**Kick-off: four-way pallet shuttle**

Our racking dealers need a flat, self-propelled shuttle that fetches pallets from deep lanes and carries them along the cross aisle without a carrier vehicle. Their fitters install and service it on site with hand tools.

**Load:** 1,500 kg on a 1,200 x 1,000 mm pallet, up to 50 mm off centre. Its three runners cross the lane, one central and one about 420 mm to each side.

**Lanes:** up to 45 m, level. The rail webs face each other 1,060 mm apart, with running surfaces 65 mm wide inside them. Pallets stand 165 mm above these surfaces. Pass under with 10 mm clear; lift 20 mm clear within 2.5 s.

**Aisle:** rail heads 50 mm wide, outer edges 1,210 mm apart, level with the lane surfaces, with 15 mm free depth outside. Overall length along the lane: 1,550 mm at most. Change direction, loaded, within 2 s.

**Both:** rail gaps reach 80 mm, and joints stand up to 3 mm proud.

**Pace:** in lanes 1.2 m/s loaded and 1.6 m/s empty; in the aisle 1.3 m/s. Accelerate at 0.4 m/s2 loaded.

**Endurance:** 40 cycles of 160 m, half of it loaded, between charges. It charges itself.

**Mass:** 350 kg at most.

**Environment:** -30 to 45 degrees C, in a fenced rack.

**Safety:** stop category 1 to IEC 60204-1. Survive a loaded bump at 0.3 m/s against a lane's end stop. A dead vehicle must be winched out of a lane.

**Volume and cost:** 200 a year. This is an upper-middle product: reliability sells it, but dealers compare prices.

**Means:** we have machining, sheet-metal, welding, coating and assembly shops. Regular suppliers cast, forge, mould, extrude, heat-treat, plate, cut gears and make circuit boards.

# The design

## What the rack asks

I reckon with 300 kg for the vehicle, so 1,800 kg rolls, or 17.7 kN. At 2 % rolling resistance that needs 353 N; 0.4 m/s2 adds 720 N, which makes 1,073 N.

The deck must stand below 155 mm to pass and above 185 mm to carry. I choose 150 and 190 mm: a 40 mm lift.

## Two directions, and gaps in both

| Choice | Taken | Weighed | Why it loses |
|---|---|---|---|
| Wheels per direction | eight, in rigid pairs | four | a 140 mm wheel sinks 12.6 mm into an 80 mm gap; the belly has 6 mm |
| Changing direction | a second set of wheels, lowered | swivelling pairs | each of the four pivots must pass the drive and be turned in step, with the load on it |
| Deck lift | cranks, half a turn | four screw jacks | 30 mm in 2.5 s takes about 610 W at 30 % efficiency, which is possible, but four nuts must keep step and each end needs an exact stop |
| Lowering the aisle wheels | one shaft for both ends | a motor at each end | if one fails, a loaded vehicle tilts |
| Energy | battery | supercapacitors | a cycle takes 33 kJ at the wheels; a 165 F, 48 V bank gives 143 kJ down to half voltage, about four cycles |

Lane wheels are 140 mm in diameter. Their lines lie 171 mm apart within a pair. Aisle wheels are 115 mm, 124 mm apart within a pair, on a beam at each end. Every wheel is driven, so a gap doesn't cost all the traction.

## Stacking it under 150 mm

The lane axles and lift shafts lie 70 mm up. The changeover shaft runs lengthwise above them, at 104 mm. A 40 mm lift shaft would overlap it by 1 mm, so each has a 33 mm neck there, which leaves 2.5 mm.

Two lift shafts carry four cranks of 20 mm throw. Their rollers run in slotted tracks under the deck, so the deck is held both ways. Down and up are dead centres, where the load asks no torque. Four pins in bushes take the braking forces.

The changeover shaft has a 15 mm crank at each end. Its roller pushes a bogie down 30 mm along two roller rails. The wheels touch after 19 mm, and the last 11 mm lift the lane wheels clear. Each crank's bearing stands in a block outside the end wall, 30.5 mm from the roller. In the wall itself the lever would be 48.5 mm.

Six acetal guide rollers run 3 mm clear of the lane webs. Steel flanges on the outer aisle wheels have 2 mm to the rail heads.

## Torque, from motor to wheel

| Axis | Needs | Has | Reducer output, used / rated | Structure |
|---|---|---|---|---|
| Lane | 25 N m steady, 75 accelerating | 40 rated, 101 peak | 95 / 100 N m | outer wheel over a gap: 5.5 kN on the inner one x 37.5 mm gives 78 MPa in the 30 mm journal |
| Deck lift | 15.2 kN x 20 mm = 304 N m | 364 | 224 / 310 N m | pallet off centre: 4.4 kN x 57.5 mm gives 72 MPa in the neck |
| Changeover | 17.66 kN x 15 mm x sin 105.5° = 255 N m | 280 | 290 / 330 N m | pallet off centre: 9.5 kN x 30.5 mm = 290 N m at one crank, 109 MPa in the 30 mm shaft |
| Aisle, each side | 10 N m steady, 31 accelerating | 20 rated, 51 peak | 29 / 40 N m | 5.7 kN x 29 mm = 165 N m, taken by a 44 mm collar that an M16 nut clamps to the beam |

At 350 kg the changeover would need 262 N m, still within its 280. Peak aisle torque asks a friction of only 0.10 from the loaded wheels.

Chains link the travel and lift motors to their wheels and shafts, since they span the distances within this height. The price is 16 chains to keep tight.

## Pieces for 200 vehicles a year

This volume pays for jigs and simple moulds, but hardly for die-casting or stamping tools. Most pieces are therefore cut from plate or turned from bar.

| Pieces | Material | Process and what it asks |
|---|---|---|
| Side plates, end walls (8 mm), inner walls (6), bulkhead (12) | S355 | laser; tenons place them for welding; bores are finished flat, and mandrels keep them in line |
| Deck plate, 8 mm | aluminium 6061-T6 | routed |
| Deck bars and cross tubes | S355 | sawn, welded |
| Pod frames and covers | S355 | laser, bent; reliefs where the cover's folds meet |
| Axles, shafts, pins, cranks | 42CrMo4 | turned; guide pins and the changeover's shaft and cranks are also ground |
| Roller tracks | 42CrMo4 | milled, slots induction hardened |
| Bogie beams, 15 mm | C45 | plasma-cut, milled; slot floor hardened |
| Bearing housings, changeover blocks, spacers | C45 | turned or milled, zinc-plated |
| Lane hubs; aisle hubs | C45; aluminium | turned |
| Tyres | hard rubber | moulded onto the hubs |
| Wheel flanges | wear steel, 450 HB | laser, bevelled |
| Guide rollers; chain shoes | acetal | turned; laser |

Bought parts are the five servo gearmotors with brakes and encoders, their drives, the roller rails, bearings, chains, sprockets, battery, sensors and controls.

## Power, cables and stopping

A 48 V, 25 Ah lithium iron phosphate battery holds 1.2 kWh. Two contacts under the belly charge it at 25 A; the rack's charging station isn't in the model yet. No sensor sits on the deck, so no cable follows it. Only the two aisle motors' cables flex, by 30 mm. A trough carries cables over the shafts, and clips hold others on the belly pan, away from the chains.

The stop button orders a quick stop. After 2 s the safety relay removes torque, brake supply and drive power.

## Building and reaching it

The chassis is welded first. Then come the rails, lift, changeover and lane drive; the rails and the changeover's bearing blocks are set first and then dowelled. Most of the electrics come up from below on the belly pan. The deck frame, bogies, pods and wheels follow, and the deck plate goes on last.

For service, twelve screws free the deck plate. The lane and lift gearmotors slide in slots, shoes press on the long lane and lift chains and on those between paired lane wheels, and the aisle wheel pins slide outward; their nuts are reached from above.

## Against the brief

| Target | Verdict |
|---|---|
| 1,500 kg, 50 mm off centre | drives sized for it, cross tubes under all three runners; fatigue at the shafts' shoulders, keyways and pin holes to be worked out; whole vehicle to be tested |
| Lane rails | met: 1,054 mm over the guide rollers, 1,060 between the webs |
| 10 mm clear under pallets | met: 15 mm, or 10.8 with an inner wheel on a 3 mm joint |
| 20 mm lift clearance | 25 mm by geometry; deck sag and tyre squash to be tested |
| Lift in 2.5 s | met at motor speed: 1.9 s, which leaves 0.6 s for ramps |
| Aisle rails; length | met: 2 mm side play; 1,396 of 1,550 mm over the buffers |
| Change in 2 s | met at motor speed: 1.4 s, which leaves 0.6 s for ramps |
| 80 mm gaps | the neighbour carries the load; one tyre sees up to about 5.7 kN, to be tested |
| 3 mm joints | 3 mm left under the charging contacts, less the tyres' squash; to be tested |
| Speeds | met: 1.8 m/s in lanes against 1.6, 1.5 m/s in the aisle against 1.3 |
| 0.4 m/s2 loaded | met: 1,440 N at peak in lanes, 1,770 N in the aisle, against 1,103 N at 350 kg |
| 40 cycles | 70 % of the battery gives 76 kJ a cycle against 33 kJ of rolling at the wheels; starts, lifts, losses, electronics and heating to be added up; to be tested |
| 350 kg | at risk: 300 kg assumed, but the drawn pieces come to about 340 kg; to be weighed, and the 4 mm belly pan lightened if it is over |
| -30 to 45 degrees C | heaters and sealed ball bearings fitted; to be tested |
| Stop category 1 | circuit designed for it; to be tested |
| 0.3 m/s bump | 81 J against 100 J in two rubber stops; to be tested |
| Winching out | two M10 points at each end; the motor brake must slip, and its heat over 45 m be worked out; to be tested |
| Hand tools | chains and drives are reached with the deck plate and pod covers off; to be tried by fitters; a way to lift the vehicle into the rack still to be found; missed for trying the lift with the key on |
| Cost | not costed; suppliers' prices and the dealers' target still to be asked |

Some weak spots stay open. The changeover has only 7 to 10 % torque in hand: its drag at -30 degrees C must be measured, and a stronger gearmotor fitted if that uses it up. The carriage screws hold an estimated 485 N m by friction that gives about 500, with the seat's flanks behind them; a sum must show that these can carry it alone. The faces along the aisle have no buffers; I have yet to ask whether the aisle's ends do. The drive isn't sized for ramps, but the lanes are level.

The deck's flush edge can pinch a hand on the rim, so the vehicle must be keyed off for service. That isn't enough for a fitter who tries the lift with the key on, and this need is missed: before release, the vehicle must get a plug-in service control that alone can then move the deck, and only while each hand holds down a button. Its circuit is still to be worked out. The service socket reaches only the controller, so the buttons need safe channels of their own. These must also cut the lift's torque and brake supply as soon as either hand lets go: the safety relay waits 2 s, and the deck comes down in 1.9 s. The model doesn't have this control yet.

design.py (build123d, millimetres) builds the pieces and their assembly, and ends with product, the parts list, where each made piece names the folder of its shop programs. Its other words: bodies: what moves as one, the first standing still; joins: how the copies of a body hold; joints: a tree, each at 0 in the pose drawn; loops: pins that close a linkage; couples: gears, screws, belts and cables; rolls: how it runs on the floor; cables: drawn only; order: each copy with the way it comes from, and how far; show: about six seconds of the product at work; along: threaded on before the wire is fixed; slings: cloth or cord fast to two bodies; carries: the load of its use; yearly: how many are made in a year; spec: the ratings, loads, sizes and flows of such a product; drives: what moves each axis; tools: tool points with their payload; tolerances: datums, sizes and fits that matter, by piece. Part 1 of 4:

FILE: design.py
"""Four-way pallet shuttle for 1,500 kg. X runs along the lane, Y along the aisle."""

import math
from collections import namedtuple

from build123d import *


X, Y, Z = Vector(1, 0, 0), Vector(0, 1, 0), Vector(0, 0, 1)
STANDING = (Align.CENTER, Align.CENTER, Align.MIN)
BOTH = (-1, 1)
LEAD_IN = 0.5
SEAT_GRIP, PRESS_GRIP = 0.015, 0.04  # interference of bearing rings in metal (k5, N7), and of pins, bushes and seats in acetal
HUB_GRIP, HUB_SEAT_BAND = 0.035, [-0.015, 0.01]  # of the rings that turn with the aluminium aisle hubs (R7): tight when warm, and clearance C4 leaves room in the cold
SLIP = 0.03  # play of a hub on its shaft
END_FLOAT = 0.5  # at each end of a shaft that spans the weldment

# ---- Standard parts
COARSE = {3: 0.5, 4: 0.7, 5: 0.8, 6: 1, 8: 1.25, 10: 1.5, 16: 2}
CLEAR = {3: 3.2, 4: 4.5, 5: 5.5, 6: 6.6, 8: 9, 10: 11}
CAP_HEAD = {4: (7, 3), 5: (8.5, 4), 6: (10, 5), 8: (13, 6), 10: (16, 8)}  # ISO 4762: head, key
BUTTON_HEAD = {3: (5.7, 2), 4: (7.6, 2.5), 5: (9.5, 3), 6: (10.5, 4), 8: (14, 5)}  # ISO 7380
LOCK_NUT = {5: (8, 4.7, 6.2), 16: (24, 14.8, 19.6)}  # ISO 7040: flats, hexagon, height
WASHER = {4: (4.3, 9, 0.8), 5: (5.3, 10, 1), 16: (17, 30, 3)}  # ISO 7089
SUNK_HEAD = {4: (8.96, 2.5), 5: (11.2, 3), 6: (13.44, 4), 8: (17.92, 5), 10: (22.4, 6)}  # ISO 10642
Key = namedtuple("Key", "width height sunk")
KEY = {14: Key(5, 5, 3), 20: Key(6, 6, 3.5), 30: Key(8, 7, 4), 32: Key(10, 8, 5), 35: Key(10, 8, 5), 40: Key(12, 8, 5)}  # DIN 6885, by shaft
Circlip = namedtuple("Circlip", "groove thick band")
CIRCLIP = {17: Circlip(16.2, 1, 2.3), 25: Circlip(23.9, 1.2, 3), 40: Circlip(37.5, 1.75, 4.4)}  # DIN 471, by shaft
Bearing = namedtuple("Bearing", "bore outside width")
AXLE_BEARING = Bearing(30, 62, 16)  # 6206
LIFT_BEARING = Bearing(35, 72, 17)  # 6207
CHANGE_BEARING = Bearing(40, 62, 20)  # PNA 40/62, self-aligning: the loaded shaft tilts 0.25 degrees here
AISLE_BEARING = Bearing(25, 47, 12)  # 6005
GUIDE_BEARING = Bearing(15, 32, 9)  # 6002
TRACK_ROLLER = Bearing(17, 40, 21)  # NATV17, crowned; its washers are fast on the inner ring, so a circlip may hold it
GUIDE_BUSH = Bearing(20, 23, 25)
GEAR_BUSH = Bearing(30, 34, 12)
Chain = namedtuple("Chain", "pitch roller inside link width plate pin tooth")
AISLE_CHAIN = Chain(9.525, 6.35, 5.72, 8.53, 13.5, 8.2, 3.28, 5.3)  # ISO 606 06B-1
LINK_CLIP = 3.3  # the most that its connecting link stands out beyond the pins
LANE_CHAIN = Chain(12.7, 8.51, 7.75, 11.3, 17, 11.8, 4.45, 7.2)  # ISO 606 08B-1
LIFT_CHAIN = Chain(15.875, 10.16, 9.65, 13.28, 19.6, 14.7, 5.08, 9.1)  # ISO 606 10B-1
Sprocket = namedtuple("Sprocket", "chain teeth bore hub length rows")
AXLE_SPROCKET = Sprocket(LANE_CHAIN, 17, 35, 52, 28, 1)
LANE_PINION = Sprocket(LANE_CHAIN, 14, 20, 41, 31, 2)
LIFT_SPROCKET = Sprocket(LIFT_CHAIN, 19, 40, 70, 42, 1)
LIFT_PINION = Sprocket(LIFT_CHAIN, 14, 32, 52, 42, 2)
AISLE_PINION = Sprocket(AISLE_CHAIN, 15, 14, 34, 23.6, 2)
AISLE_SPROCKET = Sprocket(AISLE_CHAIN, 30, 47, 0, AISLE_CHAIN.tooth, 1)
SET_SCREW_L = 8
SHOE, SHOE_R, SHOE_POSTS, SHOE_POST_Z = (56, 19, 6), 80, 28, 11  # it runs on the rollers, between the link plates
SHOE_POST_D, SHOE_PIN_D, SHOE_REACH = 14, 8, 13
TENSIONER_W, TENSIONER_TOP, TENSIONER_SCREWS, TENSIONER_SLOT_Z, TENSIONER_X = 60, 135, 40, (68, 126), -140
Bracket = namedtuple("Bracket", "thick radius toe screw screw_at")  # the toe and the screws are measured from the chain's plane
LANE_BRACKET = Bracket(5, 10, -12, 5, 0)  # the lane drive reverses, so its shoes lie on tight strands: 880 N, which is 67 MPa here
LIFT_BRACKET = Bracket(3, 3, 39, CLEAR[4], 30)  # on a strand that is always slack

# ---- Body
LENGTH, WIDTH, HEIGHT, BELLY = 1000, 930, 150, 8
PLATE_T, WALL_T, PAN_T, DECK_T = 8, 6, 4, 8
END_X, SIDE_Y = LENGTH / 2, WIDTH / 2
END_IN, SIDE_IN = END_X - PLATE_T, SIDE_Y - PLATE_T
FLOOR, DECK_Z = 11, HEIGHT - DECK_T
PAN_Z, RIM_Z = FLOOR - PAN_T, DECK_Z - 1.5
DECK_EDGE_R, DECK_CORNER_R = 6, 8
DECK_RECESS, DECK_RECESS_Y, DECK_RAMP = 4, 300, 16  # the edge steps back along the pods
EAR_Z, EAR = 120, 14
WALL_IN, WALL_TOP, WALL_HUMP = 280, 119, 138  # inner walls
WALL_OUT = WALL_IN + WALL_T
END_WINDOW, END_WINDOW_AT = (51, 63, 19.5), (122, 72)  # for cables: width, height, radius
WALL_WINDOW, WALL_WINDOWS_AT = (43, 35, 15.5), [(s * 420, 64) for s in BOTH]
BULKHEAD_X, BULKHEAD_T, TONGUE_Z = 144, 12, 66
TENON_H, TENON_PLAY, TENON_SHORT = 24, 0.2, 0.5  # tenons place the plates for welding
TAB = 26
TAB_SPOTS = [(s * (END_IN - TAB / 2), y) for s, middle in zip(BOTH, (212, 0)) for y in (-380, middle, 380)]
TAB_SPOTS += [(x, s * (SIDE_IN - TAB / 2)) for s in BOTH for x in (-160, 160)]
TAB_SPOTS += [(x, s * (WALL_OUT + TAB / 2)) for s in BOTH for x in (-244, 244)] + [(BULKHEAD_X + BULKHEAD_T + TAB / 2, 10)]
LEDGE_Z, LEDGE_W, LEDGE_T, LEDGE_GAP, LEDGE_NOTCH = 126, 22, 4, 1, 40  # the ledges run round inside the walls and carry the bellows
SIDE_LEDGE_SCREWS, END_LEDGE_SCREWS = (-370, -200, 200, 370), (-418, -150, 150, 418)
FOLDS, FOLD_DEPTH, FOLD_CREASE, BELLOWS_COLLAR_T = 4, 14, 3, 1

# ---- Lane wheels and their drive
WHEEL_D, HUB_D, WHEEL_W, WHEEL_GAP = 140, 116, 45, 5
AXLE_Z, AXLE_D = WHEEL_D / 2, AXLE_BEARING.bore
AXLE_BAR = AXLE_SPROCKET.bore  # between the bearings, which the loaded axle tilts by 9 minutes
INNER_X = 244
OUTER_X = INNER_X + 13.5 * LANE_CHAIN.pitch - 0.25  # 44 links, with slack
DISH_D, FACE_RECESS = 96, 2
DISH_DEPTH = 17
CAP_D, CAP_T = 40, 10
WHEEL_Y = SIDE_Y + WHEEL_GAP
HUB_FACE = WHEEL_Y + WHEEL_W - FACE_RECESS
AXLE_END = HUB_FACE - 1  # short of the cap, which so draws hub, spacers and inner rings against the shoulder
Housing = namedtuple("Housing", "bearing spigot flange flange_t bolts length shoulder")
SPIGOT_L, SPIGOT_PLAY = 6, 0.06
AXLE_HOUSING = Housing(AXLE_BEARING, 70, 106, 13, 92, 19, 54)
STUB_HOUSING = AXLE_HOUSING._replace(length=60)
LIFT_HOUSING = Housing(LIFT_BEARING, 82, 116, 14, 100, 20, 63)
SEAT_Y = SIDE_IN + SPIGOT_L
STUB_SEAT_Y = SEAT_Y - STUB_HOUSING.length
PAIR_SPROCKET_Y, DRIVE_SPROCKET_Y, STUB_END, AXLE_KEY_L, WHEEL_KEY_L = 386, -244, 371, 25, 22
WHEEL_KEY_Y = (WHEEL_Y + DISH_DEPTH + AXLE_END - 1) / 2
END_THREAD_L = 24
LANE_PINION_AT, MOTOR_SLIDE = (101.6, 62), 4  # the lane and lift gearmotors slide to tighten their short chains
NUT_PLATE, NUT_PLATE_MOUTH = (90, 90, 8), 54

# ---- Deck lift
LIFT_X, TRACK_Y, DECK_SCREW_PITCH = 329, 335, 40
LIFT_Z, LIFT_D = AXLE_Z, LIFT_BEARING.bore
LIFT_BAR, LIFT_NECK = LIFT_SPROCKET.bore, (33, 28, 4)  # the changeover shaft passes over the neck: diameter, length, radius
Crank = namedtuple("Crank", "bore throw boss boss_l body length socket cross_at cross_l bearing")
LIFT_CRANK = Crank(LIFT_D, 20, 46, 2, 68, 35.5, 28, 15, 60, None)
CROSS_PIN_D, CRANK_PIN_L, ROOT_R = 10, 27.5, 3
BACKING_D, BACKING_T = 26, 3
LIFT_END = WALL_OUT + LIFT_CRANK.socket - 0.5
LIFT_SPROCKET_Y, LIFT_KEY_L, LIFT_PINION_AT = 237.5, 40, (95.35, 61.5)  # 46 and 70 links, both taut
CHAIN_SLIDE, CHAIN_SLIDE_AT, CHAIN_SLIDE_HOLES = (100, 44, 4), (195, 231), [(s * 20, 13) for s in BOTH]
BAR, BAR_L = 30, 950
BAR_Z = DECK_Z - BAR
TUBE_W, TUBE_H, TUBE_WALL, TUBE_X = 60, 20, 3, (-420, -72, 0, 72, 420)
TUBE_L = 2 * TRACK_Y - BAR
TRACK_L, TRACK_T, TRACK_FOOT, TRACK_SLOT, TRACK_THREAD_L, SLOT_PLAY = 110, 20, 22, 44, 20, 0.2
ROLLER_LOW = LIFT_Z - LIFT_CRANK.throw
GUIDE_X, GUIDE_PIN_L, GUIDE_SHANK_D, GUIDE_SHIM_T = 460, 96, 16, 1
GUIDE_FACE = END_IN - GUIDE_SHIM_T - GUIDE_X
GUIDE_BLOCK, GUIDE_BLOCK_Z, GUIDE_SCREW_PITCH, GUIDE_THREAD_L = (50, 56, 40), 66, 38, 20
DECK_SWITCH_X, DECK_SWITCH_Z = 405, (27, 56)  # they switch within 6 mm of down and of up

# ---- Changeover and aisle bogies
CHANGE_Z, CHANGE_D = 104, GEAR_BUSH.bore
CHANGE_CRANK = Crank(CHANGE_D, 15, 39.8, 52, 56, 79, 45, 16, 40, CHANGE_BEARING)
BLOCK, BLOCK_SCREWS, BLOCK_SHOULDER, DOWEL_D, DOWEL_L = (110, 72, 27), (88, 44), 55, 8, 35
JOURNAL_L = CHANGE_BEARING.width + BACKING_T
CRANK_X = END_X + BLOCK[2] - JOURNAL_L - CHANGE_CRANK.boss_l  # the roller's 8.8 kN stand 30.5 from the bearing: 101 MPa in the shaft
CHANGE_END = CRANK_X + CHANGE_CRANK.socket
BLOCK_SEAT = CHANGE_BEARING.outside - SEAT_GRIP
MODULE, GEAR_TEETH, PINION_TEETH, GEAR_W, GEAR_L, GEAR_HUB, GEAR_X, GEAR_KEY_L, BACKLASH = 3, 22, 25, 30, 60, 52, BULKHEAD_X + BULKHEAD_T + 6, 56, 0.15
GEAR_CENTRES, CHANGE_PINION_Z = MODULE * (GEAR_TEETH + PINION_TEETH) / 2, 66
CHANGE_PINION_Y = -math.sqrt(GEAR_CENTRES**2 - (CHANGE_Z - CHANGE_PINION_Z) ** 2)
AISLE_INNER_Y = 195  # two pairs of wheels on each bogie; a pair is rigid, so that one wheel carries the other over the gaps in the rail
AISLE_Y = AISLE_INNER_Y + 13 * AISLE_CHAIN.pitch - 0.125  # 56 links, with slack
RAIL_Y = 260  # between the wheels of a pair and beside an inner wall, so that neither beam nor end wall is twisted
RAIL_Z, RAIL_L, RAIL_PITCH, RAIL_W, RAIL_H, RAIL_SEAT, RAIL_PLAY = 74.5, 137, 40, 28, 42, 2, 0.25
RAIL_THREAD_L, CARRIAGE_THREAD_L = 16, 12
RAIL_DOWEL_PITCH, RAIL_DOWEL_L = 110, 32  # the carriage uncovers one dowel at each end of its stroke
CARRIAGE_Z, CARRIAGE_HOLES = RAIL_Z + CHANGE_CRANK.throw, (40, 40)
CARRIAGE_W, CARRIAGE_BODY_L, CARRIAGE_L, CARRIAGE_SEAT, CARRIAGE_PLAY = 60, 71, 106.4, 3, 0.1
RAIL_X = END_X - RAIL_SEAT
BEAM_X, BEAM_T = RAIL_X + RAIL_H - CARRIAGE_SEAT, 15
BEAM_WINDOW, BEAM_WINDOW_AT = (47, 56, 17.5), (END_WINDOW_AT[0], 80)
AISLE_D, AISLE_HUB_D, AISLE_W, AISLE_RECESS, AISLE_SHOULDER, AISLE_GAP = 115, 91, 52, 3, 42, 3
PIN_THREAD, PIN_THREAD_L, PIN_SPIGOT, PIN_COLLAR = 16, 26, 20, 44
PIN_SLOT_W, PIN_PLAY, PIN_SLIDE = 17, 0.1, (-1, 7)  # the wheel pins slide outward to tighten the aisle chains
FLANGE_D, FLANGE_T, FLANGE_BEVEL = 130, 6, 4.5
FLANGE_CLEAR = 11.5  # over the lane's running plane when up; when down, the lane wheels hang 11 clear
AISLE_Z = FLANGE_D / 2 + FLANGE_CLEAR
RING_D, RING_BORE, RING_BOLTS, RING_SPIGOT_L, RING_THREAD_L = 74, 40, 61, 2.5, 16
RING_L = AISLE_PINION.length - 2 * AISLE_CHAIN.tooth
AISLE_PINION_AT = (-96.5, 62)  # 44 and 84 links, with slack
AISLE_WHEEL_X = BEAM_X + BEAM_T + AISLE_GAP
AISLE_PINION_X = AISLE_WHEEL_X + AISLE_W + RING_L + AISLE_PINION.length / 2

# ---- Gearmotors
Gearmotor = namedtuple("Gearmotor", "ratio bevel head stages pilot bolts screw shaft reach key_at key_l frame winding brake encoder plugs")
LANE_MOTOR = Gearmotor(10, True, 90, 45, 60, 72, 8, 20, 58, WALL_OUT + DRIVE_SPROCKET_Y, 28, 86, 125, 40, 25, [(-38, -55), (27, -52)])
LIFT_MOTOR = Gearmotor(140, True, 98, 85, 60, 72, 8, 32, 72, 46, 50, 80, 85, 36, 24, [(-35, 55), (27, 53)])
CHANGE_MOTOR = Gearmotor(160, False, 105, 140, 60, 60, 8, 32, GEAR_X + GEAR_L - BULKHEAD_X, GEAR_X + GEAR_L / 2 - BULKHEAD_X, GEAR_KEY_L, 80, 85, 36, 24, [(-58, 12), (-56, -12)])
AISLE_MOTOR = Gearmotor(6, True, 61, 14, 30, 48, 5, 14, 92, 80, 20, 60, 90, 34, 22, [])  # with fixed leads
MOTOR_PLUGS = [(26, 80), (16, 60)]  # M23 for power and brake, M12 for the encoder: diameter, length with the angled socket
MOTOR_GLAND_PITCH, MOTOR_GLAND_L = 26, 5
MOTOR_FLANGE_T, MOTOR_RELIEF_R = 11, 8  # the sliding units are clamped from behind, where no chain covers the screws

# ---- Pods
POD_X, POD_Y, POD_BOTTOM, POD_TOP = 635, 400, 16, 147
FRAME_T, FRAME_TOP, FRAME_FLANGE_Y, FRAME_SCREW_Y, FRAME_SCREW_Z = 3, 124, 428, 416, (48, 100)
SKIN_T, POD_IN, COVER_Y, SKIRT_X, SKIRT_TOP = 2, 502, 378, 660, 127
FRAME_X, SKIRT_Y = SKIRT_X - SKIN_T, POD_Y + 1  # the skirt lies on the frame, which stands 4 clear of the chains' connecting links
CAP_IN, CAP_BOTTOM, CAP_BEND_R, CAP_CORNER_R, CAP_SCREW_Z = 506, 45, 6, 12, 85
CAP_TOP_SCREW_X, CAP_TOP_SCREW_Y, CAP_HOLE_D = (528, 568), 385, 3.6
CAP_TAB_W = 52
POD_MID = (CAP_IN + POD_X) / 2
TOP_SCREW_X, TOP_SCREW_Y = 520, 148
BRACKET_T = 5
WINDOW_AT, WINDOW, WINDOW_T = (590, -118), (62, 160), 1.5
SKIRT_SCREW_SPOTS = [(s * 384, z) for s in BOTH for z in (35, 108)]
STOP_D, STOP_L, STOP_GAP, STOP_THREAD_L = 60, 40, 2, 10
STOP_Y, STOP_Z = AISLE_INNER_Y, AISLE_Z - CHANGE_CRANK.throw  # once the frame has given by STOP_GAP, wheel pins and carriages lead a knock into the inner walls
LANE_SENSOR_AT, RANGE_SENSOR_AT, RANGE_TILT = (-24, 106), (-62, 106), 3
TOW_D, TOW_L, TOW_SPOTS = 20, 15, [(s * 330, 72) for s in BOTH]
PALLET_SENSOR, PALLET_SENSOR_AT, PALLET_SENSOR_PITCH = (78, 50, 16), (-105, 117), 36
SWITCH_GAP, SWITCH_LEAD, SWITCH_CLEAR, BEAM_NOTCH_W, BEAM_NOTCH_Z = 2, 2, 7, 36, 114
# The bogie switches see the floor of a notch in the beam. Up, it stands SWITCH_LEAD above the left one's axis; down, SWITCH_CLEAR below the right one's, whose whole face is then free
BOGIE_SWITCH_AT = [(AISLE_PINION_AT[0], BEAM_NOTCH_Z - drop) for drop in (SWITCH_LEAD, 2 * CHANGE_CRANK.throw - SWITCH_CLEAR)]
READER, READER_Y, READER_Z, READER_SCREW_Y, READER_CABLE_Y = (57, 50, 24), -457, 22, -450, -439

# ---- Guide rollers
ROLLER_D, ROLLER_H, ROLLER_X, ROLLER_Y, ROLLER_Z = 70, 25, 525, 492, 45
LUG_T, LUG_R, COLLAR_T = 8, 20, 2
SLEEVE_L = COLLAR_T + ROLLER_H / 2  # one from each side, so that their collars hold both bearings in
LUG_LOW = ROLLER_Z - COLLAR_T - LUG_T
FORK_PLAY, ROLLER_BUSH = 1, Bearing(8.2, 12, 10)  # the bush slides in the upper lug, so the screw clamps the sleeves in any fork as welded
LUG_HIGH = ROLLER_Z + ROLLER_H + COLLAR_T + FORK_PLAY

# ---- Control face (x, z); 22.3 and 16.3 holes to IEC 60947-5-1
RESET_AT, STOP_BUTTON_AT = (-146, 111), (-97, 111)
LAMPS_AT = [(-57, 111), (-27, 111), (149, 111)]
KEY_SWITCH_AT, CHARGE_AT, SERVICE_AT = (-146, 53), (-97, 53), (-57, 28)
DOME_AT, DOME_D, DOME_SCREW_PITCH, WHIP_AT = (94, 69), 84, 68, (0, 96)
FRONT_SENSORS_AT = [(s * LIFT_X, 103) for s in BOTH]
REAR_SENSORS_AT = [(s * 146, 103) for s in BOTH]
CONTROLS_AT = [RESET_AT, STOP_BUTTON_AT, KEY_SWITCH_AT, CHARGE_AT]
PANEL = {22: CONTROLS_AT + FRONT_SENSORS_AT, 16: [*LAMPS_AT, SERVICE_AT, DOME_AT], 12: [WHIP_AT]}
PANEL_PLAY, NUT_T = 0.3, 4
PANEL_T, SPOT_FACE_D, PANEL_NOTCH = 5, 40, (3.2, 24.1)  # the controls clamp 6 at most, and a notch keeps them from turning
ACCESS_D, DRIVER_HOLE_D = 50, 9  # behind the wheels, for the lift shafts and their housings' screws

# ---- Electrics
BATTERY, BATTERY_AT, BATTERY_FEET, BATTERY_FOOT_T = (336, 188, 106), (-42, 114), (348, 168), 4
BATTERY_PLUGS, BATTERY_PLUG_Z, BATTERY_PLUG_L = [(20, 28), (20, 60), (15, 0), (15, -26)], 17, 36  # plus, minus, CAN, enable: diameter, y
TERMINAL_T = 2
CONTACT_AT, CONTACT, CONTACT_PITCH, CONTACT_SCREWS = (-160, -176), (70, 18, 5), 34, 44
INSULATOR, INSULATOR_SCREWS, CONTACT_SLEEVE_D = (110, 76, 8), (94, 56), 8
GUARD_X, GUARD_Y, GUARD_L, GUARD_H, GUARD_T, GUARD_FOOT, GUARD_SCREWS = -30, 222, 150, 90, 2, 20, 110
TROUGH_Y, TROUGH, TROUGH_POST_L = -143, (700, 50, 20), 85  # it carries the cables over the axles and lift shafts
TROUGH_POSTS = [(s * 200, TROUGH_Y + 13) for s in BOTH]
CLIP_Y = 304  # the clips hold the cables down under the cranks and axles, away from the chains
CABLE_CLIPS = [(s * x, t * CLIP_Y) for x in (LIFT_X, INNER_X - TAB) for s in BOTH for t in BOTH]
TRAY_AT, TRAY, TRAY_MOUNTS, MOUNT_H = (-420, -34), (128, 456, 4), (104, 436), 15
TRAY_TOP = FLOOR + MOUNT_H + TRAY[2]
BOARD_AT, BOARD, BOARD_HOLES, BOARD_POST_D, BOARD_POST_L = (-420, 40), (100, 110, 1.6), (90, 100), 4.2, 12
BOARD_PLUGS = [(s * 38, y) for s in BOTH for y in (-33, -11, 11, 33)]
BOARD_Z = TRAY_TOP - TRAY[2] + BOARD_POST_L
Device = namedtuple("Device", "length width height columns rows")  # sockets on top, in columns and rows
FOOT_T, FOOT_L, SOCKET_H = 2, 12, 6
SERVO_DRIVE = Device(100, 74, 28, 4, 2)
CONTROLLER = Device(100, 100, 24, 4, 6)
SAFETY_RELAY = Device(100, 34, 32, 4, 2)
RADIO = Device(100, 40, 24, 3, 1)
CONVERTER = Device(100, 56, 28, 3, 1)
DISTRIBUTOR = Device(240, 38, 28, 8, 2)
CONTACTOR = Device(50, 50, 42, 2, 2)
PRECHARGE_RELAY = Device(60, 30, 24, 3, 1)
CHOPPER = Device(100, 38, 28, 1, 1)
HEATER = Device(110, 36, 26, 1, 1)
RESISTOR = Device(28, 18, 14, 1, 1)


# ---- Frames and sketches that many pieces share
def at(point, axis=Z, turn=0):
    """A frame at point with its z along axis, turned about it."""
    return Plane(point, x_dir=Y if abs(axis.X) else X, z_dir=axis).location * Rot(0, 0, turn)


def grid(across, up, centre=(0, 0)):
    return [(centre[0] + a * across / 2, centre[1] + b * up / 2) for a in BOTH for b in BOTH]


def bolt_circle(d, centre=(0, 0)):
    return grid(d / math.sqrt(2), d / math.sqrt(2), centre)


def outline(points, plane=Plane.XY):
    with BuildSketch(plane, mode=Mode.PRIVATE) as sketch:
        with BuildLine():
            Polyline(*points, close=True)
        make_face()
    return sketch.sketch


def half_section(points):
    """Half a turned piece, from (diameter, z) corners."""
    return outline([(d / 2, z) for d, z in points], Plane.XZ)


def bent_section(points, thick, radius, plane):
    """A sheet's section: points run along one face, and the metal lies on their left."""
    path = [Vector(p) for p in points]
    ways = [(b - a).normalized() for a, b in zip(path, path[1:])]
    lefts = [Z.cross(way) for way in ways]
    other = [p + (a + b) * (thick / (1 + a.dot(b))) for p, a, b in zip(path, lefts[:1] + lefts, lefts + lefts[-1:])]
    with BuildSketch(plane, mode=Mode.PRIVATE) as sketch:
        with BuildLine():
            Polyline(*path, *other[::-1], close=True)
        make_face()
        for k in range(1, len(path) - 1):
            inside, outside = (other[k], path[k]) if ways[k - 1].cross(ways[k]).Z > 0 else (path[k], other[k])
            fillet(sketch.vertices().sort_by_distance(inside)[0], radius)
            fillet(sketch.vertices().sort_by_distance(outside)[0], radius + thick)
    return sketch.sketch


def keyway(d, middle, length):
    """The floor of a shaft's keyway, which opens toward +x."""
    with BuildSketch(Plane((d / 2 - KEY[d].sunk, 0, middle), x_dir=Z, z_dir=X), mode=Mode.PRIVATE) as sketch:
        SlotOverall(length, KEY[d].width)
    return sketch.sketch


def key_top(d):
    return d / 2 - KEY[d].sunk + KEY[d].height


def hub_keyway_top(d):
    return key_top(d) + 0.3


def hub_keyway(d):
    with BuildSketch(mode=Mode.PRIVATE) as sketch:
        Rectangle(hub_keyway_top(d), KEY[d].width, align=(Align.MIN, Align.CENTER))
    return sketch.sketch


def groove_span(d, face, way):
    """Both flanks of the groove for a circlip that lies against face."""
    return sorted((face, face + way * (CIRCLIP[d].thick + 0.1)))


def groove(d, span):
    return half_section([(CIRCLIP[d].groove, span[0]), (d + 2, span[0]), (d + 2, span[1]), (CIRCLIP[d].groove, span[1])])


def round_side(d, low, high, edge=LEAD_IN):
    """An outside diameter with both ends chamfered."""
    return [(d - 2 * edge, low), (d, low + edge), (d, high - edge), (d - 2 * edge, high)]


def bore_side(d, low, high):
    """A bore with a lead-in at both mouths."""
    return [(d + 2 * LEAD_IN, low), (d, low + LEAD_IN), (d, high - LEAD_IN), (d + 2 * LEAD_IN, high)]


def turned(outside, inside=None):
    """The section between an outside and an inside profile, both listed with z rising."""
    return half_section(outside + (inside or [(0, outside[0][1]), (0, outside[-1][1])])[::-1])


def socket(key, top):
    with BuildSketch(Plane.XY.offset(top), mode=Mode.PRIVATE) as sketch:
        RegularPolygon(key / 2, 6, major_radius=False)
    return sketch.sketch


def row_offset(sprocket):
    return (sprocket.length - sprocket.chain.tooth) / 2


def journal(bar, bearing, shoulder, seat_end, tip):
    """A shaft's end: shoulder, press seat for the bearing, and a slip seat for the hub."""
    seat, hub = bearing.bore + SEAT_GRIP, bearing.bore - SLIP
    return [(bar, shoulder), (seat, shoulder), (seat, seat_end), (hub, seat_end + 1), *round_side(hub, 0, tip, 1)[2:]]


def both_ends(end):
    return [(d, -z) for d, z in end[::-1]] + end


def motor_slots(motor, pinion_at):
    """For a gearmotor's pilot and screws; it slides toward -x to tighten its short chain."""
    with BuildSketch(mode=Mode.PRIVATE) as sketch:
        with Locations((pinion_at[0] - MOTOR_SLIDE / 2, pinion_at[1])):
            SlotCenterToCenter(MOTOR_SLIDE, motor.pilot + PANEL_PLAY)
            with GridLocations(motor.bolts, motor.bolts, 2, 2):
                SlotCenterToCenter(MOTOR_SLIDE, motor.screw + 1)
    return sketch.sketch


def bracket_feet(bracket):
    return [(s * TENSIONER_SCREWS / 2, bracket.screw_at) for s in BOTH]


def device_feet(device):
    return [(s * (device.length + FOOT_L) / 2, 0) for s in BOTH]


def device_sockets(device):
    return [((i + 0.5) * device.length / device.columns - device.length / 2, (j + 0.5) * device.width / device.rows - device.width / 2, device.height)
            for j in range(device.rows) for i in range(device.columns)]


# Where the electrical units stand
ON_PAN = {
    "Servo drive": (SERVO_DRIVE, [Pos(420, y, FLOOR) for y in (-225, -143, -61, 61, 143)]),
    "Distribution block": (DISTRIBUTOR, [at((285, -70, FLOOR), Z, 90)]),
    "Contactor": (CONTACTOR, [Pos(x, -194, FLOOR) for x in (-62, 20)]),
    "Precharge relay": (PRECHARGE_RELAY, [Pos(115, -194, FLOOR)]),
    "Brake chopper": (CHOPPER, [at((285, 138, FLOOR), Z, 90)]),
    "Precharge resistor": (RESISTOR, [at((200, -188, FLOOR), Z, 90)]),
    "Heater": (HEATER, [at((-285, 60, FLOOR), Z, 90)]),
}
ON_TRAY = {
    "Radio": (RADIO, [Pos(TRAY_AT[0], -222, TRAY_TOP)]),
    "Safety relay": (SAFETY_RELAY, [Pos(TRAY_AT[0], -170, TRAY_TOP)]),
    "Controller": (CONTROLLER, [Pos(TRAY_AT[0], -90, TRAY_TOP)]),
    "Converter": (CONVERTER, [Pos(TRAY_AT[0], 140, TRAY_TOP)]),
}


def feet_of(devices):
    return [tuple((place * Pos(foot)).position)[:2] for device, places in devices.values() for place in places for foot in device_feet(device)]


BATTERY_SCREW_SPOTS = grid(*BATTERY_FEET, BATTERY_AT)
GUARD_SCREW_SPOTS = [(GUARD_X + s * GUARD_SCREWS / 2, -GUARD_Y - 12) for s in BOTH]
# The tensioners stand on the pan in the planes of the long lane chain, the four pair chains and the long lift chain, with y toward their brackets
LANE_TENSIONERS = [Pos(TENSIONER_X, DRIVE_SPROCKET_Y - row_offset(LANE_PINION), FLOOR)]
LANE_TENSIONERS += [at((x, y, FLOOR), Z, 180 * (y < 0)) for x, y in grid(INNER_X + OUTER_X, 2 * (PAIR_SPROCKET_Y - row_offset(AXLE_SPROCKET)))]
LIFT_TENSIONER = at((TENSIONER_X, LIFT_SPROCKET_Y + row_offset(LIFT_PINION), FLOOR), Z, 180)
LANE_BRACKET_SPOTS = [tuple((place * Pos(foot)).position)[:2] for place in LANE_TENSIONERS for foot in bracket_feet(LANE_BRACKET)]
LIFT_BRACKET_SPOTS = [tuple((LIFT_TENSIONER * Pos(foot)).position)[:2] for foot in bracket_feet(LIFT_BRACKET)]
SLIDE_SCREW_SPOTS = [(CHAIN_SLIDE_AT[0] + x, CHAIN_SLIDE_AT[1] + y) for x, y in CHAIN_SLIDE_HOLES]
SWITCH_SCREW_SPOTS = [(DECK_SWITCH_X + 20, TRACK_Y + s * 16) for s in BOTH]
PAN_THREADS = feet_of(ON_PAN) + GUARD_SCREW_SPOTS + SWITCH_SCREW_SPOTS + LIFT_BRACKET_SPOTS + SLIDE_SCREW_SPOTS + BATTERY_SCREW_SPOTS + grid(*INSULATOR_SCREWS, CONTACT_AT)
PAN_SUNK = {5: TAB_SPOTS + LANE_BRACKET_SPOTS, 4: grid(*TRAY_MOUNTS, TRAY_AT) + TROUGH_POSTS}
WHEEL_LINES = (-OUTER_X, -INNER_X, INNER_X, OUTER_X)
RAIL_SCREW_SPOTS = [(s * RAIL_Y, RAIL_Z + k * RAIL_PITCH) for s in BOTH for k in (-1, 0, 1)]
GUIDE_SCREW_SPOTS = [(s * TRACK_Y + k * GUIDE_SCREW_PITCH / 2, GUIDE_BLOCK_Z + GUIDE_BLOCK[2] / 2) for s in BOTH for k in BOTH]
FRAME_SCREW_SPOTS = [(s * FRAME_SCREW_Y, z) for s in BOTH for z in FRAME_SCREW_Z]
READER_SCREW_SPOTS = [(READER_SCREW_Y, READER_Z + s * 6) for s in BOTH]
SENSOR_SCREW_SPOTS = [(PALLET_SENSOR_AT[0] + s * PALLET_SENSOR_PITCH / 2, PALLET_SENSOR_AT[1]) for s in BOTH]
DOWEL_SPOTS = [(s * BLOCK_SCREWS[0] / 2, CHANGE_Z) for s in BOTH]
RAIL_DOWEL_SPOTS = grid(2 * RAIL_Y, RAIL_DOWEL_PITCH, (0, RAIL_Z))
CARRIAGE_SCREW_SPOTS = [spot for s in BOTH for spot in grid(*CARRIAGE_HOLES, (s * RAIL_Y, CARRIAGE_Z))]
DECK_SCREW_X = [s * LIFT_X + k * DECK_SCREW_PITCH for s in BOTH for k in (-1, 0, 1)]
TRACK_SCREW_X = [s * LIFT_X + k * DECK_SCREW_PITCH / 2 for s in BOTH for k in BOTH]
AISLE_SPOTS = [(y, AISLE_Z) for y in (-AISLE_Y, AISLE_Y, -AISLE_INNER_Y, AISLE_INNER_Y)]  # near the pinion and far from it: two with a flange, two without


# ---- Welded chassis. Upright plates are drawn flat: x along the plate, y its height above the floor.
# The box fits no mill, so bores and rail seats are finished flat; while it is welded, mandrels keep the bores in line, and the fixture holds the end walls by their rail seats
# The end walls' threads are cut after welding, in a jig that sits on the changeover mandrel; their dowel holes are drilled and reamed through the blocks and rails, once these are set.
def side_plate_sketch():
    with BuildSketch(mode=Mode.PRIVATE) as sketch:
        with Locations((0, BELLY)):
            Rectangle(LENGTH, RIM_Z - BELLY, align=(Align.CENTER, Align.MIN))
        with Locations((0, EAR_Z)):
            RectangleRounded(LENGTH + 2 * EAR, EAR, 4)
        with Locations([(x, AXLE_Z) for x in WHEEL_LINES]):
            Circle(AXLE_HOUSING.spigot / 2, mode=Mode.SUBTRACT)
            with Locations(bolt_circle(AXLE_HOUSING.bolts)):
                Circle(CLEAR[8] / 2, mode=Mode.SUBTRACT)
        with Locations((0, ROLLER_Z + ROLLER_H / 2)):  # the middle guide roller stands in this window
            Rectangle(52, ROLLER_H + 3, mode=Mode.SUBTRACT)
            with GridLocations(LENGTH, 0, 2, 1):  # the end walls' tenons lie behind the corner rollers
                Rectangle(2 * PLATE_T, TENON_H + TENON_PLAY, mode=Mode.SUBTRACT)
        with Locations([spot for s in BOTH for spot in bolt_circle(LIFT_HOUSING.bolts, (s * LIFT_X, LIFT_Z))]):
            Circle(DRIVER_HOLE_D / 2, mode=Mode.SUBTRACT)
    return sketch.sketch


def make_front_plate():
    with BuildPart() as plate:
        extrude(side_plate_sketch(), PLATE_T)
        for d, spots in PANEL.items():
            with Locations(spots):
                Hole((d + PANEL_PLAY) / 2)
        with BuildSketch(), Locations(CONTROLS_AT):
            Rectangle(PANEL_NOTCH[0], PANEL_NOTCH[1] - (22 + PANEL_PLAY) / 2, align=(Align.CENTER, Align.MIN))
        extrude(amount=PLATE_T, mode=Mode.SUBTRACT)
        with Locations(CONTROLS_AT):
            Cylinder(SPOT_FACE_D / 2, PLATE_T - PANEL_T, align=STANDING, mode=Mode.SUBTRACT)
        with Locations(DOME_AT), GridLocations(DOME_SCREW_PITCH, 0, 2, 1):
            Hole(4 / 2)
    return plate.part


def make_rear_plate():
    with BuildPart() as plate:
        extrude(side_plate_sketch(), PLATE_T)
        with Locations([(s * LIFT_X, LIFT_Z) for s in BOTH]):
            Hole(ACCESS_D / 2)
        with Locations(REAR_SENSORS_AT):
            Hole((22 + PANEL_PLAY) / 2)
    return plate.part


def make_end_wall():
    holes = [(CHANGE_BEARING.bore + 4, [(0, CHANGE_Z)]), (8, grid(*BLOCK_SCREWS, (0, CHANGE_Z))), (DOWEL_D, DOWEL_SPOTS + RAIL_DOWEL_SPOTS), (CLEAR[8], RAIL_SCREW_SPOTS),
             (10, GUIDE_SCREW_SPOTS), (8, FRAME_SCREW_SPOTS), (4, READER_SCREW_SPOTS), (9, [(READER_CABLE_Y, READER_Z)]), (12 + PANEL_PLAY, BOGIE_SWITCH_AT)]
    with BuildPart() as wall:
        with BuildSketch():
            with Locations((0, BELLY)):
                Rectangle(2 * SIDE_IN, RIM_Z - BELLY, align=(Align.CENTER, Align.MIN))
            with Locations((0, ROLLER_Z + ROLLER_H / 2)):
                Rectangle(WIDTH, TENON_H)
            with Locations(END_WINDOW_AT):
                RectangleRounded(*END_WINDOW, mode=Mode.SUBTRACT)
            with Locations((0, TONGUE_Z)), GridLocations(WALL_IN + WALL_OUT, 0, 2, 1):
                Rectangle(WALL_T + TENON_PLAY, TENON_H + TENON_PLAY, mode=Mode.SUBTRACT)
        extrude(amount=PLATE_T)
        with Locations([(s * RAIL_Y, RAIL_Z, PLATE_T) for s in BOTH]):  # a rail has room to be set parallel; two dowels then keep it so
            Box(RAIL_W + RAIL_PLAY, HEIGHT, 2 * RAIL_SEAT, mode=Mode.SUBTRACT)
        for d, spots in holes:
            with Locations(spots):
                Hole(d / 2)
    return wall.part


def inner_wall_sketch(motor, pinion_at):
    top = [(END_IN, WALL_TOP), (LIFT_X + 57, WALL_TOP), (LIFT_X + 39, WALL_HUMP), (LIFT_X - 91, WALL_HUMP), (LIFT_X - 109, WALL_TOP)]
    slots = motor_slots(motor, pinion_at)
    with BuildSketch(mode=Mode.PRIVATE) as sketch:
        Polygon((-END_IN, FLOOR), (END_IN, FLOOR), *top, *[(-x, z) for x, z in top[::-1]], align=None)
        fillet([corner for corner in sketch.vertices() if abs(corner.X) < END_IN], 25)
        with Locations((0, TONGUE_Z)):
            Rectangle(LENGTH - 2 * TENON_SHORT, TENON_H)
        with Locations((BULKHEAD_X + BULKHEAD_T / 2, TONGUE_Z)):
            Rectangle(BULKHEAD_T + TENON_PLAY, TENON_H + TENON_PLAY, mode=Mode.SUBTRACT)
        with Locations([(s * LIFT_X, LIFT_Z) for s in BOTH]):
            Circle(LIFT_HOUSING.spigot / 2, mode=Mode.SUBTRACT)
            with Locations(bolt_circle(LIFT_HOUSING.bolts)):
                Circle(CLEAR[8] / 2, mode=Mode.SUBTRACT)
        with Locations([(s * INNER_X, AXLE_Z) for s in BOTH]):
            Circle(20, mode=Mode.SUBTRACT)
        add(slots, mode=Mode.SUBTRACT)
        with Locations(WALL_WINDOWS_AT):
            RectangleRounded(*WALL_WINDOW, mode=Mode.SUBTRACT)
    return sketch.sketch


def make_front_wall():
    with BuildPart() as wall:
        extrude(inner_wall_sketch(LANE_MOTOR, LANE_PINION_AT), WALL_T)
    return wall.part


def make_rear_wall():
    with BuildPart() as wall:
        extrude(inner_wall_sketch(LIFT_MOTOR, LIFT_PINION_AT), WALL_T)
    return wall.part


def make_bulkhead():
    """Carries the changeover gears; its two tongues pass between the strands of the chains."""
    with BuildPart() as bulkhead:
        with BuildSketch():
            with Locations((0, TONGUE_Z)):
                Rectangle(2 * WALL_IN, 36)
                Rectangle(2 * (WALL_OUT - TENON_SHORT), TENON_H)
            Polygon((-120, FLOOR), (30, FLOOR), (70, 48), (70, 84), (25, 134), (-25, 134), (-104, 112), (-116, 84), (-150, 48), align=None)
        extrude(amount=BULKHEAD_T)
        with Locations((0, CHANGE_Z)):
            Hole(GEAR_BUSH.outside / 2)
        with Locations((CHANGE_PINION_Y, CHANGE_PINION_Z)):
            Hole(CHANGE_MOTOR.pilot / 2)
            with GridLocations(CHANGE_MOTOR.bolts, CHANGE_MOTOR.bolts, 2, 2):
                Hole(CLEAR[CHANGE_MOTOR.screw] / 2)
    return bulkhead.part


def make_pan_tab():
    with BuildPart() as tab:
        Box(TAB, TAB, WALL_T, align=STANDING)
        Hole(5 / 2)
    return tab.part


def make_ledge(length, screws, notches=()):
    """Its wall lies on y = 0."""
    with BuildPart() as ledge:
        with BuildSketch():
            with Locations((0, LEDGE_GAP)):
                RectangleRounded(length, LEDGE_W, 6, align=(Align.CENTER, Align.MIN))
            for x in notches:
                with Locations((x, LEDGE_GAP + FOLD_DEPTH)):
                    RectangleRounded(LEDGE_NOTCH, LEDGE_W, 3, align=(Align.CENTER, Align.MIN), mode=Mode.SUBTRACT)
        extrude(amount=LEDGE_T)
        with Locations([(x, TAB / 2, LEDGE_T) for x in screws]):
            CounterSinkHole(CLEAR[5] / 2, SUNK_HEAD[5][0] / 2, counter_sink_angle=90)
    return ledge.part


def make_side_ledge():
    return make_ledge(2 * (END_IN - 2 * LEDGE_GAP), SIDE_LEDGE_SCREWS)


def make_end_ledge():
    """Notched for the deck's bars and the changeover crank's cross pin."""
    return make_ledge(2 * (SIDE_IN - LEDGE_W - 2 * LEDGE_GAP), END_LEDGE_SCREWS, (-TRACK_Y, 0, TRACK_Y))


def make_corner_lug(hole):
    """About the roller's axis; the notch takes the body's corner."""
    corner = Vector(ROLLER_X - END_X, ROLLER_Y - SIDE_Y)
    with BuildPart() as lug:
        with BuildSketch() as sketch:
            Polygon((-LUG_R, -LUG_R), (12, -LUG_R), (corner.X + 12, 12), (corner.X + 12, corner.Y), (corner.X, corner.Y), (corner.X, corner.Y + 34), (8, corner.Y + 34), (-LUG_R, 20), align=None)
            fillet(sketch.vertices().sort_by_distance((-LUG_R, -LUG_R))[0], LUG_R)
        extrude(amount=LUG_T)
        Hole(hole / 2)
    return lug.part


def make_upper_corner_lug():
    return make_corner_lug(ROLLER_BUSH.outside + PANEL_PLAY)


def make_lower_corner_lug():
    return make_corner_lug(8)


def make_middle_lug(hole, root):
    with BuildPart() as lug:
        with BuildSketch() as sketch:
            Polygon((-root / 2, ROLLER_Y - SIDE_Y), (-root / 2, ROLLER_Y - SIDE_Y - 6), (0, -LUG_R - 10), (root / 2, ROLLER_Y - SIDE_Y - 6), (root / 2, ROLLER_Y - SIDE_Y), align=None)
            fillet(sketch.vertices().sort_by(Axis.Y)[0], root / 4)
        extrude(amount=LUG_T)
        Hole(hole / 2)
    return lug.part


def make_upper_middle_lug():
    return make_middle_lug(ROLLER_BUSH.outside + PANEL_PLAY, 84)


def make_lower_middle_lug():
    return make_middle_lug(8, 56)


def make_belly_pan():
    with BuildPart() as pan:
        with BuildSketch():
            RectangleRounded(2 * END_IN - 2, 2 * SIDE_IN - 2, 12)
            with Locations(PAN_THREADS):
                Circle(4 / 2, mode=Mode.SUBTRACT)
            with Locations(CONTACT_AT):  # the charging contacts look through here
                RectangleRounded(CONTACT[0] + 10, CONTACT_PITCH + CONTACT[1] + 10, 6, mode=Mode.SUBTRACT)
        extrude(amount=PAN_T)
        for d, spots in PAN_SUNK.items():
            with Locations([at((*spot, 0), -Z) for spot in spots]):
                CounterSinkHole(CLEAR[d] / 2, SUNK_HEAD[d][0] / 2, counter_sink_angle=90)
    return pan.part


# ---- Pods, drawn where the right one stands
def make_pod_frame():
    """A hat, with a tab folded in under each cap."""
    end, top = POD_Y - SKIN_T, POD_TOP - SKIN_T
    path = [(END_X + FRAME_T, -FRAME_FLANGE_Y), (END_X + FRAME_T, -end), (FRAME_X, -end), (FRAME_X, end), (END_X + FRAME_T, end), (END_X + FRAME_T, FRAME_FLANGE_Y)]
    holes = [(5, SKIRT_SCREW_SPOTS), (10, [(s * STOP_Y, STOP_Z) for s in BOTH]), (CLEAR[8], FRAME_SCREW_SPOTS), (CLEAR[10], TOW_SPOTS), (18 + PANEL_PLAY, [LANE_SENSOR_AT, RANGE_SENSOR_AT])]
    with BuildPart() as frame:
        extrude(bent_section(path, FRAME_T, FRAME_T, Plane.XY.offset(POD_BOTTOM)), FRAME_TOP - POD_BOTTOM, dir=Z)
        for s in BOTH:
            tab = [(s * end, FRAME_TOP), (s * end, top), (s * (COVER_Y + 1), top)][::s]
            extrude(bent_section(tab, FRAME_T, FRAME_T, Plane.YZ.offset(sum(CAP_TOP_SCREW_X) / 2)), CAP_TAB_W / 2, both=True)
        with BuildSketch(Plane.YZ):
            for d, spots in holes:
                with Locations(spots):
                    Circle(d / 2)
        extrude(amount=FRAME_X, mode=Mode.SUBTRACT)
        with Locations([at((FRAME_X, *spot), X) for spot in SENSOR_SCREW_SPOTS]):
            CounterSinkHole(CLEAR[4] / 2, SUNK_HEAD[4][0] / 2, counter_sink_angle=90)
        with Locations(at((POD_MID, 0, CAP_SCREW_Z), Y), *[(x, s * CAP_TOP_SCREW_Y) for x in CAP_TOP_SCREW_X for s in BOTH]):
            Hole(3 / 2)
    return frame.part


def make_pod_cover():
    """Top, slope and skirt. A flap is folded in at each end of the skirt; it lies beside the cap and closes the end of the slope."""
    ridge, flap_top, relief = SKIRT_X - (POD_TOP - SKIRT_TOP), SKIRT_TOP - 6, 2 * SKIN_T + 1
    cap_room = [(END_X, POD_TOP - relief), (ridge, POD_TOP - relief), (ridge + 2 * relief, POD_TOP + relief), (END_X, POD_TOP + relief)]
    gable = [(POD_X + 1, flap_top), (SKIRT_X - relief, flap_top), (SKIRT_X - relief, SKIRT_TOP + relief), (ridge, POD_TOP), (POD_X + 1, POD_TOP)]
    holes = [(CLEAR[5], SKIRT_SCREW_SPOTS), (STOP_D + 6, [(s * STOP_Y, STOP_Z) for s in BOTH]), (TOW_D + 8, TOW_SPOTS), (30, [LANE_SENSOR_AT, RANGE_SENSOR_AT])]
    with BuildPart() as cover:
        extrude(bent_section([(SKIRT_X, POD_BOTTOM), (SKIRT_X, SKIRT_TOP), (ridge, POD_TOP), (POD_IN, POD_TOP)], SKIN_T, SKIN_T, Plane.XZ), SKIRT_Y - relief, both=True)
        for s in BOTH:
            extrude(outline(cap_room, Plane.XZ.offset(s * SKIRT_Y)), SKIRT_Y - COVER_Y, dir=Y * s, mode=Mode.SUBTRACT)
            path = [(SKIRT_X, s * (SKIRT_Y - relief)), (SKIRT_X, s * SKIRT_Y), (POD_X + 1, s * SKIRT_Y)][::s]
            extrude(bent_section(path, SKIN_T, SKIN_T, Plane.XY.offset(POD_BOTTOM)), flap_top - POD_BOTTOM, dir=Z)
            extrude(outline(gable, Plane.XZ.offset(s * SKIRT_Y)), SKIN_T, dir=Y * s)
        with BuildSketch(Plane.XY.offset(POD_TOP)):
            with Locations([(TOP_SCREW_X, s * TOP_SCREW_Y) for s in BOTH]):
                Circle(CLEAR[5] / 2)
            with Locations(WINDOW_AT):
                RectangleRounded(WINDOW[0] - 24, WINDOW[1] - 24, 4)
        extrude(amount=-SKIN_T, mode=Mode.SUBTRACT)
        with BuildSketch(Plane.YZ.offset(SKIRT_X)):
            for d, spots in holes:
                with Locations(spots):
                    Circle(d / 2)
        extrude(amount=-SKIN_T, mode=Mode.SUBTRACT)
    return cover.part


TOW_OUT = round_side(TOW_D, 0, TOW_L)


def make_tow_boss():
    """Takes an M10 eye bolt, DIN 580. A winch draws the dead vehicle out of a lane with 1 kN, which makes the motor's brake slip."""
    with BuildPart() as boss:
        revolve(turned(TOW_OUT))
        Hole(10 / 2)
    return boss.part

def make_pod_cap(hand=1):
    with BuildPart() as cap:
        extrude(bent_section([(POD_Y, CAP_BOTTOM), (POD_Y, POD_TOP), (COVER_Y + 1, POD_TOP)], SKIN_T, CAP_BEND_R, Plane.YZ), (POD_X - CAP_IN) / 2, both=True)
        fillet(cap.edges().filter_by(Axis.Y).group_by(Axis.Z)[0], CAP_CORNER_R)
        with Locations(at((0, POD_Y, CAP_SCREW_Z), Y), *[(hand * (x - POD_MID), CAP_TOP_SCREW_Y) for x in CAP_TOP_SCREW_X]):
            Hole(CAP_HOLE_D / 2)
    return cap.part


def make_mirrored_pod_cap():
    return make_pod_cap(-1)


def make_cover_bracket():
    top = POD_TOP - SKIN_T
    with BuildPart() as bracket:
        extrude(bent_section([(END_X + 30, top), (END_X, top), (END_X, top - 30)], BRACKET_T, BRACKET_T, Plane.XZ), 12, both=True)
        with Locations((TOP_SCREW_X, 0, top)):
            Hole(5 / 2)
    return bracket.part


def make_sensor_window():
    with BuildPart() as window:
        with BuildSketch():
            RectangleRounded(*WINDOW, 3)
        extrude(amount=WINDOW_T)
    return window.part


# ---- Lane wheels, axles and housings
LANE_HUB_OUT = round_side(HUB_D, 0, WHEEL_W)
LANE_HUB_IN = [(HUB_D - 6, 0), (HUB_D - 6, 2.5), (DISH_D, 2.5), (DISH_D, DISH_DEPTH - 2), (DISH_D - 4, DISH_DEPTH), *bore_side(AXLE_D, DISH_DEPTH, WHEEL_W - FACE_RECESS),
               (DISH_D - 2 * FACE_RECESS, WHEEL_W - FACE_RECESS), (DISH_D, WHEEL_W)]


def make_lane_hub():
    with BuildPart() as hub:
        revolve(turned(LANE_HUB_OUT, LANE_HUB_IN))
        extrude(hub_keyway(AXLE_D), WHEEL_W, mode=Mode.SUBTRACT)
    return hub.part


def make_tyre(outside, hub, width):
    """A wheel bears 2.25 kN, and up to 4.9 kN for the moment in which its neighbour crosses a gap."""
    with BuildPart() as tyre:
        with BuildSketch(Plane.XZ) as section:
            with Locations((hub / 2, 0)):
                Rectangle((outside - hub) / 2, width, align=Align.MIN)
            fillet(section.vertices().group_by(Axis.X)[-1], 3)
        revolve()
    return tyre.part


def make_lane_tyre():
    return make_tyre(WHEEL_D, HUB_D, WHEEL_W)


WHEEL_CAP_OUT = [(CAP_D - 1, 0), (CAP_D, LEAD_IN), (CAP_D, CAP_T - 2), (CAP_D - 4, CAP_T)]
WHEEL_CAP_IN = [(CLEAR[10], 0), (CLEAR[10], CAP_T - (SUNK_HEAD[10][0] - CLEAR[10]) / 2), (SUNK_HEAD[10][0], CAP_T)]


def make_wheel_cap():
    with BuildPart() as cap:
        revolve(turned(WHEEL_CAP_OUT, WHEEL_CAP_IN))
    return cap.part


SPACER_D, SPACER_BORE, SPACER_L = 39, AXLE_D + 0.2, WHEEL_Y + DISH_DEPTH - SEAT_Y
SPACER_OUT, SPACER_IN = round_side(SPACER_D, 0, SPACER_L), bore_side(SPACER_BORE, 0, SPACER_L)


def make_wheel_spacer():
    with BuildPart() as spacer:
        revolve(turned(SPACER_OUT, SPACER_IN))
    return spacer.part


BEARING_SPACER_L = STUB_HOUSING.length - 2 * AXLE_BEARING.width
BEARING_SPACER_OUT, BEARING_SPACER_IN = round_side(SPACER_D, 0, BEARING_SPACER_L), bore_side(SPACER_BORE, 0, BEARING_SPACER_L)


def make_bearing_spacer():
    """Between a stub axle's inner rings, so that the wheel screw doesn't load the balls."""
    with BuildPart() as spacer:
        revolve(turned(BEARING_SPACER_OUT, BEARING_SPACER_IN))
    return spacer.part


AXLE_JOURNAL = journal(AXLE_BAR, AXLE_BEARING, SEAT_Y - AXLE_BEARING.width, SEAT_Y, AXLE_END)
AXLE_KEYS = [(AXLE_BAR, [-PAIR_SPROCKET_Y, -DRIVE_SPROCKET_Y, PAIR_SPROCKET_Y], AXLE_KEY_L), (AXLE_D, [-WHEEL_KEY_Y, WHEEL_KEY_Y], WHEEL_KEY_L)]


def make_through_axle():
    with BuildPart() as axle:
        revolve(turned(both_ends(AXLE_JOURNAL)))
        for d, places, length in AXLE_KEYS:
            for middle in places:
                extrude(keyway(d, middle, length), d, mode=Mode.SUBTRACT)
        with Locations([at((0, 0, s * AXLE_END), Z * s) for s in BOTH]):
            Hole(10 / 2, END_THREAD_L)
    return axle.part


STUB_JOURNAL = journal(AXLE_BAR, AXLE_BEARING, STUB_SEAT_Y, SEAT_Y, AXLE_END)
STUB_KEYS = [(AXLE_BAR, [PAIR_SPROCKET_Y], AXLE_KEY_L), (AXLE_D, [WHEEL_KEY_Y], WHEEL_KEY_L)]


def make_stub_axle():
    with BuildPart() as axle:
        revolve(turned(round_side(AXLE_BAR, STUB_END, AXLE_END, 1)[:2] + STUB_JOURNAL))
        for d, (middle,), length in STUB_KEYS:
            extrude(keyway(d, middle, length), d, mode=Mode.SUBTRACT)
        with Locations((0, 0, AXLE_END)):
            Hole(10 / 2, END_THREAD_L)
    return axle.part


def housing_profiles(housing):
    """Outside and inside, from the spigot's end; a long housing has a second seat at its far end."""
    spigot, back = housing.spigot - SPIGOT_PLAY, SPIGOT_L + housing.flange_t
    seat, depth = housing.bearing.outside - SEAT_GRIP, housing.bearing.width + END_FLOAT * (housing.length == back)
    outside = [(spigot - 2 * LEAD_IN, 0), (spigot, LEAD_IN), (spigot, SPIGOT_L), *round_side(housing.flange, SPIGOT_L, back)]
    inside = [(seat + 2 * LEAD_IN, 0), (seat, LEAD_IN), (seat, depth), (housing.shoulder, depth)]
    if housing.length == back:
        return outside, inside + [(housing.shoulder, back)]
    barrel = housing.bearing.outside + 12
    return outside + [(barrel, back), *round_side(barrel, back, housing.length)[2:]], inside + [(d, housing.length - z) for d, z in inside[::-1]]


def make_housing(housing):
    with BuildPart() as part:
        revolve(turned(*housing_profiles(housing)))
        with Locations(bolt_circle(housing.bolts)):
            Hole(8 / 2)
    return part.part


def make_axle_housing():
    return make_housing(AXLE_HOUSING)


def make_stub_housing():
    return make_housing(STUB_HOUSING)


def make_chain_shoe():
    """Pushed down on a chain's upper strand until the slack is gone; its crown lies on y = 0."""
    length, high, thick = SHOE
    with BuildPart() as shoe:
        with BuildSketch() as sketch:
            Rectangle(length, high, align=(Align.CENTER, Align.MIN))
            Circle(SHOE_R, align=(Align.CENTER, Align.MIN), mode=Mode.INTERSECT)
            fillet(sketch.vertices(), 4)
        extrude(amount=thick)
        with Locations((0, SHOE_POST_Z)), GridLocations(SHOE_POSTS, 0, 2, 1):
            Hole(SHOE_PIN_D / 2 + 0.1)
    return shoe.part


SHOE_POST_L = SHOE_REACH + SHOE[2] / 2
SHOE_POST_OUT = [(SHOE_POST_D, 0), (SHOE_POST_D, SHOE_POST_L - SHOE[2]), (SHOE_PIN_D, SHOE_POST_L - SHOE[2]), *round_side(SHOE_PIN_D, 0, SHOE_POST_L, 0.3)[2:]]


def make_shoe_post():
    """Carries the screw's preload through the plastic shoe."""
    with BuildPart() as post:
        revolve(turned(SHOE_POST_OUT))
        Hole(CLEAR[5] / 2)
    return post.part


def make_shoe_bracket(size):
    low, high = TENSIONER_SLOT_Z
    path = [(SHOE_REACH, TENSIONER_TOP - FLOOR), *[(y, size.thick * (size.toe < 0)) for y in (SHOE_REACH, size.toe)]]
    with BuildPart() as bracket:
        extrude(bent_section(path, size.thick, size.radius, Plane.YZ), TENSIONER_W / 2, both=True)
        with BuildSketch(Plane.XZ), Locations((0, (low + high) / 2 - FLOOR)), GridLocations(SHOE_POSTS, 0, 2, 1):
            SlotCenterToCenter(high - low, CLEAR[5], rotation=90)
        extrude(amount=-SHOE_REACH - size.thick, mode=Mode.SUBTRACT)
        with Locations(bracket_feet(size)):
            Hole(size.screw / 2)
    return bracket.part


def make_tensioner_bracket():
    """Its foot turns in under the chain, so that the shoe pulls straight on the screws."""
    return make_shoe_bracket(LANE_BRACKET)


def make_lift_tensioner_bracket():
    return make_shoe_bracket(LIFT_BRACKET)


def make_nut_plate():
    """Slides on the chains' side of an inner wall with the gearmotor, whose screws it takes; its mouth passes the shaft and the bulkhead."""
    with BuildPart() as plate:
        with BuildSketch():
            RectangleRounded(*NUT_PLATE[:2], 6)
            SlotCenterPoint((NUT_PLATE[0] / 2, 0), (0, 0), NUT_PLATE_MOUTH, mode=Mode.SUBTRACT)
        extrude(amount=NUT_PLATE[2])
        with GridLocations(LANE_MOTOR.bolts, LANE_MOTOR.bolts, 2, 2):
            Hole(LANE_MOTOR.screw / 2)
    return plate.part


def make_chain_slide():
    """Carries the short lift chain's slack strand as it wears."""
    with BuildPart() as slide:
        with BuildSketch():
            RectangleRounded(*CHAIN_SLIDE[:2], 4)
        extrude(amount=CHAIN_SLIDE[2])
        with Locations(CHAIN_SLIDE_HOLES):
            Hole(CLEAR[4] / 2)
    return slide.part


# ---- Guide rollers
def two_seats(bearing, grip, shoulder, length, recess=0):
    """A bore with a bearing seat at each end and a shoulder between them."""
    seat = bearing.outside - grip
    mouth, far = bore_side(seat, 0, length), length - recess - bearing.width
    return [*mouth[:2], (seat, bearing.width), (shoulder, bearing.width), (shoulder, far), (seat, far), *mouth[2:]]


ROLLER_OUT, ROLLER_IN = round_side(ROLLER_D, 0, ROLLER_H, 1.5), two_seats(GUIDE_BEARING, PRESS_GRIP, 28, ROLLER_H)


def make_guide_roller():
    with BuildPart() as roller:
        revolve(turned(ROLLER_OUT, ROLLER_IN))
    return roller.part


SLEEVE_OUT = [*round_side(19, 0, COLLAR_T)[:2], (19, COLLAR_T), (GUIDE_BEARING.bore + 0.01, COLLAR_T), *round_side(GUIDE_BEARING.bore + 0.01, 0, SLEEVE_L)[2:]]
SLEEVE_IN = [(8.2, 0), (8.2, SLEEVE_L)]


def make_roller_sleeve():
    with BuildPart() as sleeve:
        revolve(turned(SLEEVE_OUT, SLEEVE_IN))
    return sleeve.part


# ---- Deck and its lift
def make_lift_housing():
    return make_housing(LIFT_HOUSING)


LIFT_JOURNAL = journal(LIFT_BAR, LIFT_BEARING, WALL_OUT - LIFT_BEARING.width, WALL_OUT - 1, LIFT_END)
